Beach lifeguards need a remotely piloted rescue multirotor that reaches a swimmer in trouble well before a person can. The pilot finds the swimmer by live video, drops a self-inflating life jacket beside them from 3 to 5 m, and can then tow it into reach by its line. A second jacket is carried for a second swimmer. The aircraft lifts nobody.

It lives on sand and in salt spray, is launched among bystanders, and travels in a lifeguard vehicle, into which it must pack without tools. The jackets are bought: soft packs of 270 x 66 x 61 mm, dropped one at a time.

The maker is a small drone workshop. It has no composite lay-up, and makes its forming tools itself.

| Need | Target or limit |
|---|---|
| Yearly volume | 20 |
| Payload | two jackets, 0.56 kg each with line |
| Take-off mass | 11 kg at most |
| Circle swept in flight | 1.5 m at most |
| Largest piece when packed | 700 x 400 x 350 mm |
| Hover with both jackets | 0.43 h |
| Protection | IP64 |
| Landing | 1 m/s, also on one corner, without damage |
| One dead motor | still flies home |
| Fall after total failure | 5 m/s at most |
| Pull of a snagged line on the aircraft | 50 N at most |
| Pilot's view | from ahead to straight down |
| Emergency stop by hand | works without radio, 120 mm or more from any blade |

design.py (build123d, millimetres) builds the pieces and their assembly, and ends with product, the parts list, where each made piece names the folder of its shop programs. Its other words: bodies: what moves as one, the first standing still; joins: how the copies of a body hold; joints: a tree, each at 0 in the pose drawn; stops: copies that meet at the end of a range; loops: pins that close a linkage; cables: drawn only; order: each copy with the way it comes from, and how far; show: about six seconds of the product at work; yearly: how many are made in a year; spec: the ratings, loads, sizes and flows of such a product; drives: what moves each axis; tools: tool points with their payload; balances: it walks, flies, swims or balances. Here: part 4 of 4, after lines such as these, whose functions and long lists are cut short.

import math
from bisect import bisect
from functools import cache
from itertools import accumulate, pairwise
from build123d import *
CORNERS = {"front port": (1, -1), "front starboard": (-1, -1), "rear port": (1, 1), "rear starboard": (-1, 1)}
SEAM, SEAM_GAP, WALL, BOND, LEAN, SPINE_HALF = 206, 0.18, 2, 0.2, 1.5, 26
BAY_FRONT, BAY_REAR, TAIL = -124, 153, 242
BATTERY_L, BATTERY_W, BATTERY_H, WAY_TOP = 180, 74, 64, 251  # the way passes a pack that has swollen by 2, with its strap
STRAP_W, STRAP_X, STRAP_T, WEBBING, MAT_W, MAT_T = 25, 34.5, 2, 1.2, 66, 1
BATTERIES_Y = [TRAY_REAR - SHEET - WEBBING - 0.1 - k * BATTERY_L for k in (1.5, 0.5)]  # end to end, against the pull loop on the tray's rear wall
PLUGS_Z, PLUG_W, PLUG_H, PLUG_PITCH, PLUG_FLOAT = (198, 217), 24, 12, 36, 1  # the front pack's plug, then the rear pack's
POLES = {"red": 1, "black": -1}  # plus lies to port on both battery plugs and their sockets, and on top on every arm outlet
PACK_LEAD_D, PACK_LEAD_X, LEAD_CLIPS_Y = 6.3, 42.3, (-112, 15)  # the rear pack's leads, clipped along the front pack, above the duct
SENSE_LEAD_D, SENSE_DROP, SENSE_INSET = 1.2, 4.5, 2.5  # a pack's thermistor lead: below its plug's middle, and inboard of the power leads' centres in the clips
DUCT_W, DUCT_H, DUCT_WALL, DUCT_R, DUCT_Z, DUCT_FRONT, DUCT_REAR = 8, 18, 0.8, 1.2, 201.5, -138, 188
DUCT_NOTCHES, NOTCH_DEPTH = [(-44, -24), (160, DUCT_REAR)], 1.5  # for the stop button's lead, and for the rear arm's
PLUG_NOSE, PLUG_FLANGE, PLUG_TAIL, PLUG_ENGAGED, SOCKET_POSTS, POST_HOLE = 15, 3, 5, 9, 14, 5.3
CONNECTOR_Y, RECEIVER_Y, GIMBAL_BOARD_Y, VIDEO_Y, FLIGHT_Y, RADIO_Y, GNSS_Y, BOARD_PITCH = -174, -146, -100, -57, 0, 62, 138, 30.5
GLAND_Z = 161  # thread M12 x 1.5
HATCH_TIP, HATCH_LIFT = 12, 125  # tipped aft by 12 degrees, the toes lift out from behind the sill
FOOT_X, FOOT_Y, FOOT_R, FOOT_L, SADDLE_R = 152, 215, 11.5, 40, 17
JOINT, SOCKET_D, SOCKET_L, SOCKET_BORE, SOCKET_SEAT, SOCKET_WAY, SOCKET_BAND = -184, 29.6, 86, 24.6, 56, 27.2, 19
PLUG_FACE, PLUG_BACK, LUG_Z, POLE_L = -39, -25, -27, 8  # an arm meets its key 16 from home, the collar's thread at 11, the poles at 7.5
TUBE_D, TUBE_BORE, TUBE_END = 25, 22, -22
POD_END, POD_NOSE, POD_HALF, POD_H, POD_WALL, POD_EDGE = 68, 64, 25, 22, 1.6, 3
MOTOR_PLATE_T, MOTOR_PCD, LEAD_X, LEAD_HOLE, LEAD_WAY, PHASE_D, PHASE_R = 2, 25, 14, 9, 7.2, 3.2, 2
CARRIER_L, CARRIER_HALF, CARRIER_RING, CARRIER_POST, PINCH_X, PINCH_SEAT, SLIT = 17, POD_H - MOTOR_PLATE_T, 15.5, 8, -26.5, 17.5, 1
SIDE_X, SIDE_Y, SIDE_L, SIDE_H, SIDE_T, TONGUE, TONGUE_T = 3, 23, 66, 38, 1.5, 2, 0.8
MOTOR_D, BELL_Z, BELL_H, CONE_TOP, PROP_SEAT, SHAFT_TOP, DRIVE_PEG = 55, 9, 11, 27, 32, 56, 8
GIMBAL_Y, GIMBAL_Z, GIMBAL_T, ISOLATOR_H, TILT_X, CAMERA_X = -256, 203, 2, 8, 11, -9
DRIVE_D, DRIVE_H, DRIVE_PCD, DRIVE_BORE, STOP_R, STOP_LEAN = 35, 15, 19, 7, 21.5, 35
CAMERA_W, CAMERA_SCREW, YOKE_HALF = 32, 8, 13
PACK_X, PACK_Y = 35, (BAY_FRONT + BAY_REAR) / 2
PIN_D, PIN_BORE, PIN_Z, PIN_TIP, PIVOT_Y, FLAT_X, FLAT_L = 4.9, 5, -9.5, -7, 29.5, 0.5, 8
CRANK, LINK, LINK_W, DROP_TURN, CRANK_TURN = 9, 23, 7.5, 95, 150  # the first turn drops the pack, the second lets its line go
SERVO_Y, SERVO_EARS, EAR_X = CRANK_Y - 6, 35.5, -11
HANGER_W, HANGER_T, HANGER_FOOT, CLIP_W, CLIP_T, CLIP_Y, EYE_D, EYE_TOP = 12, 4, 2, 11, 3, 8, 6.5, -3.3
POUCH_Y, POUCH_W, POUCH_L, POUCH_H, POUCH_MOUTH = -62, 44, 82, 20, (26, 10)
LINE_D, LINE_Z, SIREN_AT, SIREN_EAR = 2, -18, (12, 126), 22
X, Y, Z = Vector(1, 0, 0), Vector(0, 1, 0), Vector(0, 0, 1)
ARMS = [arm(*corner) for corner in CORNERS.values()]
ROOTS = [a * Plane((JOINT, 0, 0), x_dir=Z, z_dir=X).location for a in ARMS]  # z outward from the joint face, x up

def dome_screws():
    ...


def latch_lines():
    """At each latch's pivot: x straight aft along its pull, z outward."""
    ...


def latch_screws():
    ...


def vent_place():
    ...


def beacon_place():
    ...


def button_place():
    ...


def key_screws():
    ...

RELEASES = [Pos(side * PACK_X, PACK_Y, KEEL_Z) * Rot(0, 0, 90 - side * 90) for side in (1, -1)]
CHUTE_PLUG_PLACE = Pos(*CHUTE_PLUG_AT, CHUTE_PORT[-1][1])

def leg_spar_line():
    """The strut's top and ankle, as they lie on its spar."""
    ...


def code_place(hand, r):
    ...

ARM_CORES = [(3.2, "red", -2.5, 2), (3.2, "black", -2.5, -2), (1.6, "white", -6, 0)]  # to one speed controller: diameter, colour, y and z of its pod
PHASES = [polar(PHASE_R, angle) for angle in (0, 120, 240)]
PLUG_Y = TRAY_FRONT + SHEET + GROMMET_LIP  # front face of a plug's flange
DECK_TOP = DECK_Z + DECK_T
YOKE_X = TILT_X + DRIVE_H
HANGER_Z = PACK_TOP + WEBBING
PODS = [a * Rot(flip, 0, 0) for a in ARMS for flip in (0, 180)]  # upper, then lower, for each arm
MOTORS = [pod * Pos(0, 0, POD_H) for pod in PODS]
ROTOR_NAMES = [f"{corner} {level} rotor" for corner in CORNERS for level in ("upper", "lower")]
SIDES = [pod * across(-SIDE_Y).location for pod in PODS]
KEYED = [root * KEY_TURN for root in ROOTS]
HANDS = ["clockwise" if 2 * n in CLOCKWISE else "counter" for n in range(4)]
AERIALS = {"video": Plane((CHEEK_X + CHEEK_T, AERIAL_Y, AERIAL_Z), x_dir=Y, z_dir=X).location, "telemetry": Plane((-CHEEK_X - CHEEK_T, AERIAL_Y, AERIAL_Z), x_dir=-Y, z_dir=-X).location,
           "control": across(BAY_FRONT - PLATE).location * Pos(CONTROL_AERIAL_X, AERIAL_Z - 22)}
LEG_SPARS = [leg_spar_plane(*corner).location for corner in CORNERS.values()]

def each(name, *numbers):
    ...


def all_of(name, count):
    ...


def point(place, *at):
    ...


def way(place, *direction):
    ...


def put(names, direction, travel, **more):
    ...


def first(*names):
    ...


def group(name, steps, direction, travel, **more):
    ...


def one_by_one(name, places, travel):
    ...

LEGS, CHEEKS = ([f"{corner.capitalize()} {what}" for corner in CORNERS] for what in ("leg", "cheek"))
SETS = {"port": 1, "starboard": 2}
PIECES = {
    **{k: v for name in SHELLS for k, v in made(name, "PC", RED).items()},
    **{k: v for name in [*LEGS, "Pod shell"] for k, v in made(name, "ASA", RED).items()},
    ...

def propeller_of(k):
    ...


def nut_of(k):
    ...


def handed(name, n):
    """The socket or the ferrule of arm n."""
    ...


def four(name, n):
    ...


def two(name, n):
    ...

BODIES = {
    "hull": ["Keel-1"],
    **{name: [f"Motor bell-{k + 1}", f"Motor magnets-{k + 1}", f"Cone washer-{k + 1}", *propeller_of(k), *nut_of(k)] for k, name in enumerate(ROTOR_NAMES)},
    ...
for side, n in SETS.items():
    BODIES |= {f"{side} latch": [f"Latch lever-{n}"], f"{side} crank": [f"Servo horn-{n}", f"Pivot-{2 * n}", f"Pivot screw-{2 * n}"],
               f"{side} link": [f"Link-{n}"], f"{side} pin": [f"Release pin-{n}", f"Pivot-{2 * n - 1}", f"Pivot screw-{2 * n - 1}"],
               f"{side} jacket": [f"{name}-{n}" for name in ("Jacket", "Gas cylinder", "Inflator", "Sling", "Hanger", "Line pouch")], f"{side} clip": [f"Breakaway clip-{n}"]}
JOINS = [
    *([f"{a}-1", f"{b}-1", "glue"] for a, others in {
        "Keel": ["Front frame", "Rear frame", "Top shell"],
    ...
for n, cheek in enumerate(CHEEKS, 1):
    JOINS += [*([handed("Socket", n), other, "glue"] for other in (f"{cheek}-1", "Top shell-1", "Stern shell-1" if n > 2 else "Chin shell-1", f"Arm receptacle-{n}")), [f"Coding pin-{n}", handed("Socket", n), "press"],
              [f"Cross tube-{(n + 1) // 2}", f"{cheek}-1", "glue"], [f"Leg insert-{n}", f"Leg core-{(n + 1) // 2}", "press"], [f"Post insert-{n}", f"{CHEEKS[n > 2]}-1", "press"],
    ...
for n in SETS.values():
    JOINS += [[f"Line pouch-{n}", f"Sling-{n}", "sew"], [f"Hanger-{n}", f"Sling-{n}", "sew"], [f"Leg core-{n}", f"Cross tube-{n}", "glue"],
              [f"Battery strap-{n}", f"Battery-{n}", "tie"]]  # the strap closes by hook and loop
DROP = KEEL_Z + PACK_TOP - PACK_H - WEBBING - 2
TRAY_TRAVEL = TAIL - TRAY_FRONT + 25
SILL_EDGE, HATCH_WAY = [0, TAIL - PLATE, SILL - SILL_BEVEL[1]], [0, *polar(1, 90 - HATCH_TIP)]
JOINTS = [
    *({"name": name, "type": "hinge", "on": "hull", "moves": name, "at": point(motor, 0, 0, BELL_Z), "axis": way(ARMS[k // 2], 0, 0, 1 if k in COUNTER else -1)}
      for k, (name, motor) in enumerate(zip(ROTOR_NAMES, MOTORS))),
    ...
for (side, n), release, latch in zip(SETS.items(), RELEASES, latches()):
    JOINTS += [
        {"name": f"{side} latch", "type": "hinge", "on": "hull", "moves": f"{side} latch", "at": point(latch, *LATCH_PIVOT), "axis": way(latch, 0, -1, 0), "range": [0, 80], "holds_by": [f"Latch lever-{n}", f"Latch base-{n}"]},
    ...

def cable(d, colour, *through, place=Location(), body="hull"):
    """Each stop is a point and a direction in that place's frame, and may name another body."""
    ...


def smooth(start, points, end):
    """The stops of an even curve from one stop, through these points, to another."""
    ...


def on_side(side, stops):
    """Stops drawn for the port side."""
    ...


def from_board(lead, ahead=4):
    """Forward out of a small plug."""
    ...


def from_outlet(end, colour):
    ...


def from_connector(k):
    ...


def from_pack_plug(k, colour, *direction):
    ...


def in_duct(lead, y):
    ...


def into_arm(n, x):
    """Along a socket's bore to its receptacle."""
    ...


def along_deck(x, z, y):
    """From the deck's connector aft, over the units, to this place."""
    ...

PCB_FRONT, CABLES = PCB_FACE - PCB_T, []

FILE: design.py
# To each arm its supply pair, from the outlet round the bulkhead's edge and ahead of the tray's nose, and its signal cable from the deck: diameter, colour, place in the socket, way
FRONT_ARM = [(4.4, "red", 2.5, [(53.5, -198.5, 148), (49, -177.5, 150), (36, -169.5, 160), (34, -172, 185.5), (45.5, -174, 201.5)]),
             (4.4, "black", -2.5, [(53, -199, 142.5), (48, -175.5, 144.5), (34, -166.5, 155.5), (36.5, -166, 185.5), (46.5, -170, 198)]),
             (3, "white", 7, [(32.5, -178.5, 250), (38.5, -170, 228), (49, -170.5, 212)])]
REAR_ARM = [(4.4, "red", 2.5, [(49.5, -204, 172), (51, -200, 174.5), (46, -180.5, 186), (49, -155, 199)]),
            (4.4, "black", -2.5, [(49, -205, 164.5), (51, -200.5, 167.5), (45.5, -180.5, 180.5), (44, -156, 192.5)]),
            (3, "white", 7, [(35.5, -174, 250), (44, -162, 226), (47.5, -150, 212)])]
for side, end in CORNERS.values():
    for d, colour, x, points in FRONT_ARM if end < 0 else REAR_ARM:
        start, bore = from_outlet(end, colour) if colour in POLES else from_connector(end > 0), into_arm(1 + end, x)
        run = smooth(start, points, bore[0]) if end < 0 else [*smooth(start, points, in_duct(colour, DUCT_FRONT)), in_duct(colour, DUCT_NOTCHES[1][0] + 1), bore[0]]
        CABLES.append(cable(d, colour, *on_side(side, [*run, bore[1]])))
for pod in PODS:
    plug, face = JOINT + PLUG_BACK, 7 - SIDE_Y
    for d, colour, y, z in ARM_CORES:
        CABLES.append(cable(d, colour, ((plug, y, z), X), ((TUBE_END - 30, y, z), X), ((TUBE_END + 8, y, z), X), ((y, face, z), -Y), place=pod))
    for y, x in PHASES:
        CABLES.append(cable(PHASE_D, "black", ((LEAD_X + x, face, 3 - 2 * y), Y), ((LEAD_X + x, y, CARRIER_HALF - 3), Z), ((LEAD_X + x, y, POD_H + BELL_Z - 1), Z), place=pod))
# Each pack's two leads lie together, so that their fields cancel at the compass: colour, direction out of the plug, way
PACK_FRONT = BATTERIES_Y[0] - BATTERY_L / 2
for k, (colour, direction, points) in enumerate((("black", (-0.8, 0.6, 0), [(-18.5, -145, 198)]), ("red", (-0.8, 0.7, 0.5), [(1, -148.5, 201)]))):
    CABLES.append(cable(PACK_LEAD_D, colour, *smooth(from_pack_plug(0, colour, *direction), points, ((-29, PACK_FRONT, PLUGS_Z[0] + 7 * k), (-0.6, 0.8, 0))), body="tray"))
for k, (colour, direction, points) in enumerate((("red", (1, 0.2, 0), [(25.5, -149.5, 216.5), (38.5, -140.5, 216.5)]), ("black", (0.7, 0.5, 0.5), [(10, -146.5, 227), (24.5, -146.5, 228), (39, -139.5, 225)]))):
    z = PLUGS_Z[1] + k * (PACK_LEAD_D + 0.1)
    CABLES.append(cable(PACK_LEAD_D, colour, *smooth(from_pack_plug(1, colour, *direction), points, ((PACK_LEAD_X, PACK_FRONT + 14, z), Y)), ((PACK_LEAD_X, PACK_FRONT + BATTERY_L, z), Y),
                        ((BATTERY_W / 2, PACK_FRONT + BATTERY_L + 14, z), (-0.6, 0.8, 0)), body="tray"))
# From its plug's third pole to each pack's thermistor, whose other end is on the pack's minus; the rear pack's lead lies in the clips, behind its power leads
FRONT_SENSE, REAR_SENSE = (((0, PLUG_Y + PLUG_FLANGE + PLUG_TAIL, z - SENSE_DROP), Y) for z in PLUGS_Z)
SENSE_X, SENSE_Z = PACK_LEAD_X - SENSE_INSET, PLUGS_Z[1] + PACK_LEAD_D / 2
CABLES += [
    cable(SENSE_LEAD_D, "white", FRONT_SENSE, ((-12, PACK_FRONT, PLUGS_Z[0]), (-0.6, 0.8, 0)), body="tray"),
    cable(SENSE_LEAD_D, "white", *smooth(REAR_SENSE, [(5, -145, 213.5), (16, -141.5, 218), (31, -140.5, 220.5), (38.5, -135.5, 220.5)], ((SENSE_X, PACK_FRONT + 14, SENSE_Z), Y)),
          ((SENSE_X, PACK_FRONT + BATTERY_L, SENSE_Z), Y), ((BATTERY_W / 2, PACK_FRONT + BATTERY_L + 7, SENSE_Z), (-0.6, 0.8, 0)), body="tray")]
for side in (1, -1):  # to the video and the telemetry aerial
    CABLES.append(cable(1.8, "grey", *on_side(side, [*smooth(from_connector(2), [(33, -169, 250.5), (40, -158, 228), (44, -148.5, 212.5)], in_duct("aerial", DUCT_FRONT)),
                                                     *smooth(in_duct("aerial", DUCT_REAR), [(50.5, 202, 200), (56.5, 205, 180), (58.5, 195.5, 162)], (point(AERIALS["video"], 0, 0, 1), (-0.4, -1, 0)))])))
CABLES += [
    cable(1.8, "grey", *smooth(from_connector(3), [(42, -160, 254), (58.5, -146, 238.5), (59, -143, 175), (50, -140.5, 149.5)], (point(AERIALS["control"], 0, 0, 1), (-1, 0.4, 0)))),
    cable(3, "black", from_board("stop"),
          *smooth(from_board("stop", 17), [(-12, -218, 141), (-35.5, -208, 132.5), (-42.5, -193, 133), (-45, -168.5, 140), (-48.5, -153.5, 160), (-49.5, -152, 185)], *on_side(-1, [in_duct("stop", DUCT_FRONT)])),
          *smooth(*on_side(-1, [in_duct("stop", DUCT_NOTCHES[0][0])]), [(-54.5, -28, 196), (-57.5, -8, 205), (-57, -2, 226), (-51, 0, 248), (-34, 0, 266)], (point(button_place(), 0, 0, -13), X))),
    cable(3.2, "black", from_board("trigger"),
          *smooth(from_board("trigger", 17), [(-25.5, -217.5, 139.5), (-44.5, -210, 131.5), (-48.5, -190, 133), (-46, -159, 142.5), (-42.5, -153.5, 163), (-43.5, -152, 186)], *on_side(-1, [in_duct("trigger", DUCT_FRONT)])),
          *smooth(*on_side(-1, [in_duct("trigger", DUCT_REAR)]), [(-50, 204.5, 191), (-48.5, 218, 178)], (point(CHUTE_PLUG_PLACE, -12, 0, 4), X))),
    cable(4, "grey", *smooth(from_board("flight"), [(19.5, -205.5, 170.5), (31.5, -214, 186), (36.5, -210.5, 223.5), (18, -204, 253)], ((11, CONNECTOR_Y - 13, DECK_TOP + 5), Y))),
    cable(3, "red", *smooth(from_board("aux"), [(-20.5, -198.5, 168), (-38, -206, 187), (-35, -199, 230), (-16.5, -200.5, 253.5)], ((-11, CONNECTOR_Y - 13, DECK_TOP + 5), Y)))]

for lead, x, z, points, run in (
        ("port servo", 1.5, 1, [(23.5, -202, 139.5), (36, -201, 133.5), (45, -188.5, 134.5), (36, -168, 141.5), (10, -150.5, 157)], [((2, 30, 163), Y), ((8, PACK_Y + SERVO_Y - 14.75, 164), Y)]),
        ("starboard servo", -1.5, 1, [(15.5, -205, 139.5), (33.5, -203, 131), (42, -190, 131), (33, -168, 137.5), (6, -152, 155)], [((-8, PACK_Y - SERVO_Y - 14.75, 164), Y)]),
        ("siren", 0, -1.6, [(3.5, -204.5, 158.5), (19.5, -209, 140.5), (35.5, -204, 135.5), (47.5, -189, 136.5), (38, -164, 139), (9, -150.5, 152)], [((0, 90, 159), Y), ((6, SIREN_AT[1] - 17, 164), Y)])):
    CABLES.append(cable(2.4, "black", *smooth(from_board(lead), points, ((x, BAY_FRONT - 10, GLAND_Z + z), Y)), ((x, BAY_FRONT + 23, GLAND_Z + z), Y), *run))


def roll_way(x):
    return [((x, CONNECTOR_Y - 13, DECK_TOP + 5), -Y), ((x / 2, -199, 250), -Z), ((0, -198, 211), -Z)]


TILT_WAY = [((0, -205, GIMBAL_Z), -Y), ((0, -219, GIMBAL_Z), -Y, "yoke"), ((7, -226.5, 207), (0.8, 0, 0.6), "yoke"), ((24, -228, 220), X, "yoke"), ((37, -246, 209), (0.1, -0.85, -0.5), "yoke")]
CABLES += [
    cable(2, "black", *roll_way(-1), ((0, -205, GIMBAL_Z + 2), -Y), ((0, -208, GIMBAL_Z + 3), (0, -1, 0.3))),
    cable(2, "black", *roll_way(3), *TILT_WAY[:3], ((18, -228.5, 206), (0.9, -0.4, -0.2), "yoke"), ((YOKE_X - 2.3, GIMBAL_Y + DRIVE_D / 2 - 0.5, GIMBAL_Z), -Y, "yoke")),
    cable(2, "yellow", *roll_way(1), *TILT_WAY, ((YOKE_X + 2, GIMBAL_Y, GIMBAL_Z), -X, "yoke"), ((CAMERA_X + CAMERA_W / 2, GIMBAL_Y, GIMBAL_Z), -X, "camera")),
    cable(1.2, "white", *roll_way(-3), *TILT_WAY, ((YOKE_X + 2, GIMBAL_Y, GIMBAL_Z + 2), -X, "yoke"), ((TILT_X + 1, GIMBAL_Y, GIMBAL_Z + 2), -X, "camera"),
          ((8.3, GIMBAL_Y + 1, GIMBAL_Z + 7), Z, "camera"), ((8.3, GIMBAL_Y + 3, GIMBAL_Z + 14), Z, "camera"), ((CAMERA_X + 7, GIMBAL_Y + 4, GIMBAL_Z + 17.5), -X, "camera")),
    cable(1.8, "grey", ((-10, CONNECTOR_Y + 13, DECK_TOP + 3), Y), ((-10, RECEIVER_Y - 8, DECK_TOP + 3), Y)),
    cable(4, "black", *along_deck(0, 265, GIMBAL_BOARD_Y - 17)),
    cable(3, "yellow", *along_deck(-5, 269.5, GIMBAL_BOARD_Y + 16), ((-5, VIDEO_Y - 17, 265), Y)),
    cable(4, "grey", *along_deck(6, 270, FLIGHT_Y - 27.5)),
    cable(1.8, "grey", *along_deck(-12.5, 269, FLIGHT_Y - 45), ((-12.5, FLIGHT_Y - 25, 273.6), Y), ((-12.5, FLIGHT_Y + 27, 273.6), Y), ((-10, RADIO_Y - 16, DECK_TOP + 11), (0, 0.5, -1))),
    cable(2, "white", ((11, RECEIVER_Y + 8, 259), Y), ((11, -120, 269), Y), ((11, FLIGHT_Y - 27.5, 269), Y)),
    cable(2, "white", ((0, GIMBAL_BOARD_Y + 17, 265), Y), ((0, -75, 269), Y), ((0, FLIGHT_Y - 27.5, 269), Y)),
    cable(2, "white", ((0, RADIO_Y - 22.5, 261), -Y), ((0, FLIGHT_Y + 27.5, 261), -Y)),
    cable(2.5, "black", ((-6, GNSS_Y - 18, 262), -Y), ((-6, 85, 268), -Y), ((-6, FLIGHT_Y + 27.5, 268), -Y)),
    cable(2, "red", *smooth(from_board("beacon"), [(-10.5, -202, 163), (-8.5, -202, 128)], (point(beacon_place(), 0, 0, -8), way(beacon_place(), 0, 0, 1)))),
]
for side, release in zip(SETS, RELEASES):
    pack, bight = f"{side} jacket", POUCH_Y - POUCH_L / 2 + 4
    CABLES.append(cable(LINE_D, "yellow", ((0, CLIP_Y - CLIP_T / 2, LINE_Z), (-0.6, -0.8, 0), f"{side} clip"), ((-8, 4, LINE_Z), -X), ((-12, -6, LINE_Z - 1), -Y), ((-8, POUCH_Y + POUCH_L / 2, LINE_Z - 1), -Y),
                        ((-8, bight + 8, LINE_Z - 1), -Y), ((0, bight, LINE_Z - 1), X), ((8, bight + 8, LINE_Z - 1), Y), ((8, POUCH_Y + POUCH_L / 2, LINE_Z - 1), Y),
                        ((5, -STRAP_W / 2 - 1, HANGER_Z + 1), (0, 0.8, -0.6)), place=release, body=pack))


def motor_steps(n):
    """A motor on its plate."""
    down = way(PODS[n - 1], 0, 0, -1)
    return [first(f"Motor base-{n}", f"Motor stator-{n}", *two("Motor bearing", n), f"Motor bell-{n}", f"Motor magnets-{n}"), put(f"Motor plate-{n}", down, 10),
            put(four("Motor screw", n), down, 12), put(f"Grommet-{n}", down, 8)]


def arm_steps(n):
    """One arm, on the bench."""
    a = ARMS[n - 1]
    out, inward_, up, down = way(a, 1, 0, 0), way(a, -1, 0, 0), way(a, 0, 0, 1), way(a, 0, 0, -1)
    upper, lower = 2 * n - 1, 2 * n
    steps = [first(handed("Ferrule", n)), put(f"O-ring-{n}", inward_, 50), put(f"Arm plug-{n}", inward_, 30), put(f"Arm tube-{n}", out, 50), put(f"Tube bung-{n}", out, 15), put(f"Collar-{n}", out, 190),
             put(f"Collar O-ring-{n}", out, 165), put(f"Stop ring-{n}", out, 160), put(f"Ring washer-{n}", up, 5), put(f"Ring screw-{n}", up, 15),
             put(f"Carrier-{n}", out, 25), put(f"Tube screw-{n}", up, 15), put(f"Pinch screw-{n}", up, 35)]
    for k, toward in ((lower, down), (upper, up)):
        steps.append(put(f"Pod shell-{k}", toward, 40))
        steps += group(f"motor {k}", motor_steps(k), toward, 20)
        if k == lower:
            steps += [put(two("Pod post", n), up, 45), put(four("Pod screw", k), toward, 15)]
            for side in (upper, lower):
                steps += group(f"side plate {side}", [first(f"Side plate-{side}"), put(f"Speed controller-{side}", way(SIDES[side - 1], 0, 0, -1), 10)], up, 45)
    return steps + [put(four("Pod screw", upper), up, 15)]


def socket_steps(n):
    place = KEYED[n - 1]
    return [first(handed("Socket", n)), put(f"Arm receptacle-{n}", way(place, 0, 0, 1), 65), put(f"Coding pin-{n}", way(place * code_place(HANDS[n - 1], 0), 0, 0, 1), 8)]


def cross_steps(n):
    return [first(f"Leg core-{n}"), put(f"Leg insert-{2 * n - 1}", X, 10), put(f"Leg insert-{2 * n}", -X, 10), put(f"Cross tube-{n}", X, 110)]


def leg_steps(n):
    top, ankle = leg_spar_line()
    return [first(f"{LEGS[n - 1]}-1"), put(f"Leg spar-{n}", way(LEG_SPARS[n - 1], *(top - ankle).normalized()), 150)]


def release_steps(n):
    port, aft = way(RELEASES[n - 1], 1, 0, 0), way(RELEASES[n - 1], 0, 1, 0)
    return [first(f"Release bracket-{n}"), put(f"Release pin-{n}", aft, 30), put([f"Servo-{n}", f"Servo horn-{n}"], -Z, 20), put(two("Servo screw", n), port, 10)]


def jacket_steps(n):
    return [first(f"Jacket-{n}", f"Gas cylinder-{n}", f"Inflator-{n}"), {"put": [f"Sling-{n}"], "in_place": "tied"}, put([f"Hanger-{n}", f"Line pouch-{n}"], Z, 15), put(f"Breakaway clip-{n}", Z, 10)]


def loading_steps(n):
    """The first pack goes in before its pin is linked. Later ones need no tool, and the panels stay on: the servo draws the pin, the pack is pushed up until it stops, and the servo shuts."""
    outward, drawn = way(RELEASES[n - 1], 1, 0, 0), way(RELEASES[n - 1], 0, CLIP_Y + CLIP_T / 2 + BOND - PIN_TIP, 0)
    return [*group(f"jacket {n}", jacket_steps(n), -Z, 85, aside={f"Release pin-{n}": drawn}), *(put(names, outward, 40) for names in (f"Link-{n}", two("Pivot", n), two("Pivot screw", n))),
            put(f"Flank panel-{n}", outward, 10), put(each("Panel screw", 3 * n - 2, 3 * n - 1, 3 * n), outward, 10)]


# The leads are laid on the open skeleton, before the skins are bonded on; those in the ducts get their plugs after they are drawn through.
# Later, every plug of the power board and the deck's connector are reached through the dome, and the parachute's through the hatch.
ORDER = [
    first("Keel-1"), put(all_of("Keel nut", 8), Z, 10), put(each("Panel nut", 1, 2, 3), -X, 10), put(each("Panel nut", 4, 5, 6), X, 10),
    put("Front frame-1", -Y, 20), put("Rear frame-1", Y, 20), put("Spar-1", Y, 15), put(all_of("Deck pad", 4), -Z, 6),
    *(step for n in (1, 2) for step in group(f"cheek {n}", [first(f"{CHEEKS[n - 1]}-1"), put(two("Post insert", n), -Y, 10)], -Y, 20)), put([f"{cheek}-1" for cheek in CHEEKS[2:]], Y, 20),
    *(step for n in (1, 2) for step in group(f"cross tube {n}", cross_steps(n), X, 140)),
    put("Gland-1", Y, 15), put("Gland nut-1", -Y, 10), put(all_of("Rail", 2), Y, 350), put(all_of("Rail screw", 8), -Z, 15), put(all_of("Duct", 2), Y, 350),
    put("Control aerial-1", -Y, 10), put("Video aerial-1", X, 20), put("Telemetry aerial-1", -X, 20),
    {"group": "power board", "steps": [first("Power board-1"), put(all_of("Battery socket", 2), Y, 10), put(all_of("Arm fuse", 4), Y, 10), put(all_of("Arm outlet", 4), -Y, 10), put(all_of("Board standoff", 4), -Y, 10), put(all_of("Board nut", 4), Y, 10)]},
    *group("bulkhead", [first("Bulkhead-1"), put("@power board", Y, 35), put(all_of("Board screw", 4), -Y, 10)], -Y, 40),
    put(all_of("Post screw", 4), -Y, 12),
    *(step for n, root in enumerate(ROOTS, 1) for step in group(f"socket {n}", socket_steps(n), way(root, 0, 0, 1), 50)),
    *group("deck", [first("Deck-1"), put(all_of("Deck nut", 2), Y, 6), put(all_of("Deck standoff", 8), -Z, 10), put(["Gimbal controller-1", "Video transmitter-1"], Z, 20), put(all_of("Module screw", 8), Z, 10),
                    put(all_of("Gel pad", 4), Z, 20), put([f"{name}-1" for name in ("Flight controller", "Telemetry radio", "Satellite receiver", "Control receiver", "Deck connector")], Z, 20)], Y, 450),
    put(all_of("Deck screw", 2), -Y, 10),
    put("Tail frame-1", Y, 40),
    *(step for n in SETS.values() for step in group(f"release {n}", release_steps(n), -Z, 80)),
    put("Siren-1", -Z, 80), put(all_of("Bay screw", 8), -Z, 20),
    *group("top shell", [first("Top shell-1"), put("Vent-1", way(vent_place(), 0, 0, 1), 15), put("Gland nut-2", way(vent_place(), 0, 0, -1), 10),
                         put("Arming button-1", way(button_place(), 0, 0, 1), 20), put("Button nut-1", way(button_place(), 0, 0, -1), 20)], Z, 110),
    *group("nose frame", [first("Nose frame-1"), *one_by_one("Dome insert", dome_screws(), 8)], -Z, 170),
    *group("chin shell", [first("Chin shell-1"), put("Beacon-1", way(beacon_place(), 0, 0, 1), 15)], -Z, 120), put("Stern shell-1", -Z, 120),
    *one_by_one("Key washer", key_screws(), 5), *one_by_one("Key screw", key_screws(), 12),
    *(step for n, side in ((1, 1), (2, -1)) for step in group(f"skid {n}", [first(f"Skid-{n}"), *group(f"leg {n}", leg_steps(n), -Y, 25), *group(f"leg {n + 2}", leg_steps(n + 2), Y, 25),
                                                                                 put(each("Foot screw", n, n + 2), X * side, 10)], X * side, 45)),
    put(each("Leg screw", 1, 3), X, 55), put(each("Leg screw", 2, 4), -X, 55), put(all_of("Isolator", 4), -Y, 10),
    *group("gimbal", [first("Gimbal base-1"), put(["Gimbal stator-1", "Gimbal rotor-1"], -Y, 10), put(four("Stator screw", 1), Y, 10), put("Yoke-1", -Y, 10), put(four("Rotor screw", 1), -Y, 10), put("Stop pin-1", Y, 25),
                      put("Gimbal grommet-1", Y, 5), put("Gimbal grommet-2", -Y, 5), put("Gimbal grommet-3", X, 5),
                      put(["Gimbal stator-2", "Gimbal rotor-2"], -X, 10), put(four("Stator screw", 2), X, 10), put("Cradle-1", -X, 10), put(four("Rotor screw", 2), -X, 10), put("Stop pin-2", X, 25),
                      put("Cradle grommet-1", -X, 5), put("Camera-1", -X, 40), put(all_of("Camera screw", 2), -Z, 10), put("Camera sensor-1", Z, 10)], -Y, 100),
    put(all_of("Gimbal screw", 4), -Y, 10), put("Dome tape-1", -Y, 100), put("Dome-1", -Y, 120), *one_by_one("Dome washer", dome_screws(), 5), *one_by_one("Dome screw", dome_screws(), 10),
    *group("parachute", [first("Parachute-1"), {"put": ["Parachute seal-1"], "in_place": "wound"}], Y, 95), put(all_of("Parachute washer", 2), -Y, 5), put(all_of("Parachute screw", 2), -Y, 14),
    {"put": ["Parachute plug-1"], "path": [[0, 0, 20], [0, 40, 0]]},
    *(step for n in SETS.values() for step in loading_steps(n)),
    *(step for n, a in enumerate(ARMS, 1) for step in group(f"arm {n}", arm_steps(n), way(a, 1, 0, 0), 55)),
    *group("tray", [first("Tray-1"), {"put": ["Pull loop-1"], "in_place": "threaded"}, put("Pad-1", Z, 60), put("Battery mat-1", Z, 60),
                    *(step for n in (1, 2) for step in group(f"battery plug {n}", [first(f"Battery plug-{n}"), put(two("Plug grommet", n), Y, 8), put(two("Plug nut", n), Y, 8)], Y, 18)),
                    put(all_of("Plug screw", 4), -Y, 10), put("Battery-2", Z, 70), put("Battery-1", Z, 70), {"put": all_of("Battery strap", 2), "in_place": "threaded"},
                    put(all_of("Lead clip", 2), X, 10)], Y, TRAY_TRAVEL),
    *group("hatch", [first("Hatch-1"), put("Hatch gasket-1", -Y, 25), put(each("Pad", 2, 3), -Y, 20)], HATCH_WAY, HATCH_LIFT, turn={"at": SILL_EDGE, "axis": [-1, 0, 0], "angle": HATCH_TIP}),
    *(put([f"Latch base-{n}", f"Latch lever-{n}"], line.z_dir, 20) for n, line in enumerate(latch_lines(), 1)), *one_by_one("Latch screw", latch_screws(), 12),
    *(put(names, way(motor, 0, 0, 1), 30) for k, motor in enumerate(MOTORS) for names in (propeller_of(k), f"Cone washer-{k + 1}", nut_of(k))),
]


def flying(turns, seconds, **moves):
    return {"move": {**{name: 360 * turns for name in ROTOR_NAMES}, **{name.replace("_", " "): value for name, value in moves.items()}}, "seconds": seconds, "steady": True}


product = {
    "name": "Rescue multirotor",
    "yearly": 20,
    "pieces": PIECES,
    "bodies": BODIES,
    "joins": JOINS,
    "joints": JOINTS,
    "stops": [{"joint": "tray", "at": 0, "between": ["Tray-1", "Rail-1"]}],
    "loops": [{"between": [f"{side} link", f"{side} pin"], "at": point(release, FLAT_X + 1, PIVOT_Y, PIN_Z), "axis": [1, 0, 0]} for side, release in zip(SETS, RELEASES)],
    "drives": [
        *({"joint": name, "by": [f"Motor stator-{n}", f"Motor bell-{n}"], "rated": 0.45, "peak": 0.65, "speed": 5800 * 6} for n, name in enumerate(ROTOR_NAMES, 1)),
        *({"joint": name, "by": [f"Gimbal stator-{n}", f"Gimbal rotor-{n}"], "rated": 0.04, "peak": 0.1, "speed": 120} for n, name in enumerate(("camera roll", "camera tilt"), 1)),
        *({"joint": f"{side} release", "by": [f"Servo-{n}", f"Servo horn-{n}"], "rated": 0.25, "peak": 0.5, "speed": 400} for side, n in SETS.items())],
    "tools": [{"on": f"Release bracket-{n}", "at": point(release, 0, 0, PIN_Z), "payload_kg": 0.56} for n, release in enumerate(RELEASES, 1)],
    "balances": True,
    # 22.2 V, 64 A in hover and 216 A with all eight motors at 600 W: each battery, behind its own protection, has 8 AWG leads, a thermistor lead (white) and its own 150 A plug, red to port on both, through
    #   which it is also charged; then the power board's main switch and four XT60 outlets, each behind its own 60 A fuse; 12 AWG pairs to the arm connectors (54 A), 14 AWG pairs to each 40 A speed controller,
    #   three phases to each motor. The controllers sense back EMF: no encoders. Beside the tray every fixed lead lies in a duct.
    # Three converters, each behind its own fuse. 5 V, 1 A: flight controller (grey cable, with the voltages, the packs' temperatures and the switch signals), and from it satellite
    #   receiver, radios and the signals to and from the arms (white). 5 V, 3 A: each release servo, the parachute's charger and the flight controller's second input.
    # 12 V, 3 A: gimbal controller, which drives both gimbal motors and reads their encoders and, through the hollow shafts, the camera's sensor; video transmitter and camera
    #   (yellow); siren and beacon, each on a low-side transistor; the brake line. Servos, charger, second input, siren, beacon and brake line each have a fuse that resets itself.
    #   All of the deck's leads, and the three aerials' (thin grey), pass its one connector.
    # Stop: a loop of 20 mA through the closed contacts of the latching button and of the parachute's trigger (black cables) holds the main switch on, without the flight controller.
    #   When it opens, by either contact, a pulled plug or a broken lead, the switch opens and the brake line (through the grey and the white cables) has every speed controller short
    #   its motor's phases. The button is about 200 from the nearest blade; released, it only permits arming, which is done by radio from afar. The trigger opens the loop on a fall or
    #   on its own radio's command, and fires from its own cell 0.3 s later, when the rotors stand.
    "cables": CABLES,
    "order": ORDER,
    "show": [flying(2, 1.1, camera_tilt=45, camera_roll=20), flying(4, 1, camera_tilt=90, camera_roll=-20), flying(5, 0.5, camera_roll=0, port_release=DROP_TURN),
             flying(7, 0.8, port_drop=DROP), flying(8, 0.4, port_release=CRANK_TURN), flying(9, 0.6, port_line=DROP, starboard_release=DROP_TURN),
             flying(11, 0.8, starboard_drop=DROP), flying(12, 0.4, starboard_release=CRANK_TURN), flying(13, 0.7, starboard_line=DROP, camera_tilt=20)],
    "spec": {"grams": 10100, "volts": 22.2, "watts": 1430, "ip": 64, "run_hours": 0.43,
             # On the port side; starboard alike: a front and a rear pair of rotors at full thrust, the line as its clip parts, one foot in a landing at 1 m/s.
             "loads": [*({"on": f"Carrier-{k + 1}", "newtons": 55, "way": way(ARMS[k], 0, 0, 1), "at": point(ARMS[k], 0, 0, 0)} for k in (0, 2)),
                       {"on": "Release pin-1", "newtons": 40, "way": [0, 0, -1], "at": point(RELEASES[0], 0, CLIP_Y, PIN_Z)},
                       {"on": "Front port leg-1", "newtons": 350, "way": [0, 0, 1], "at": [FOOT_X, -FOOT_Y, 0]}]},
}
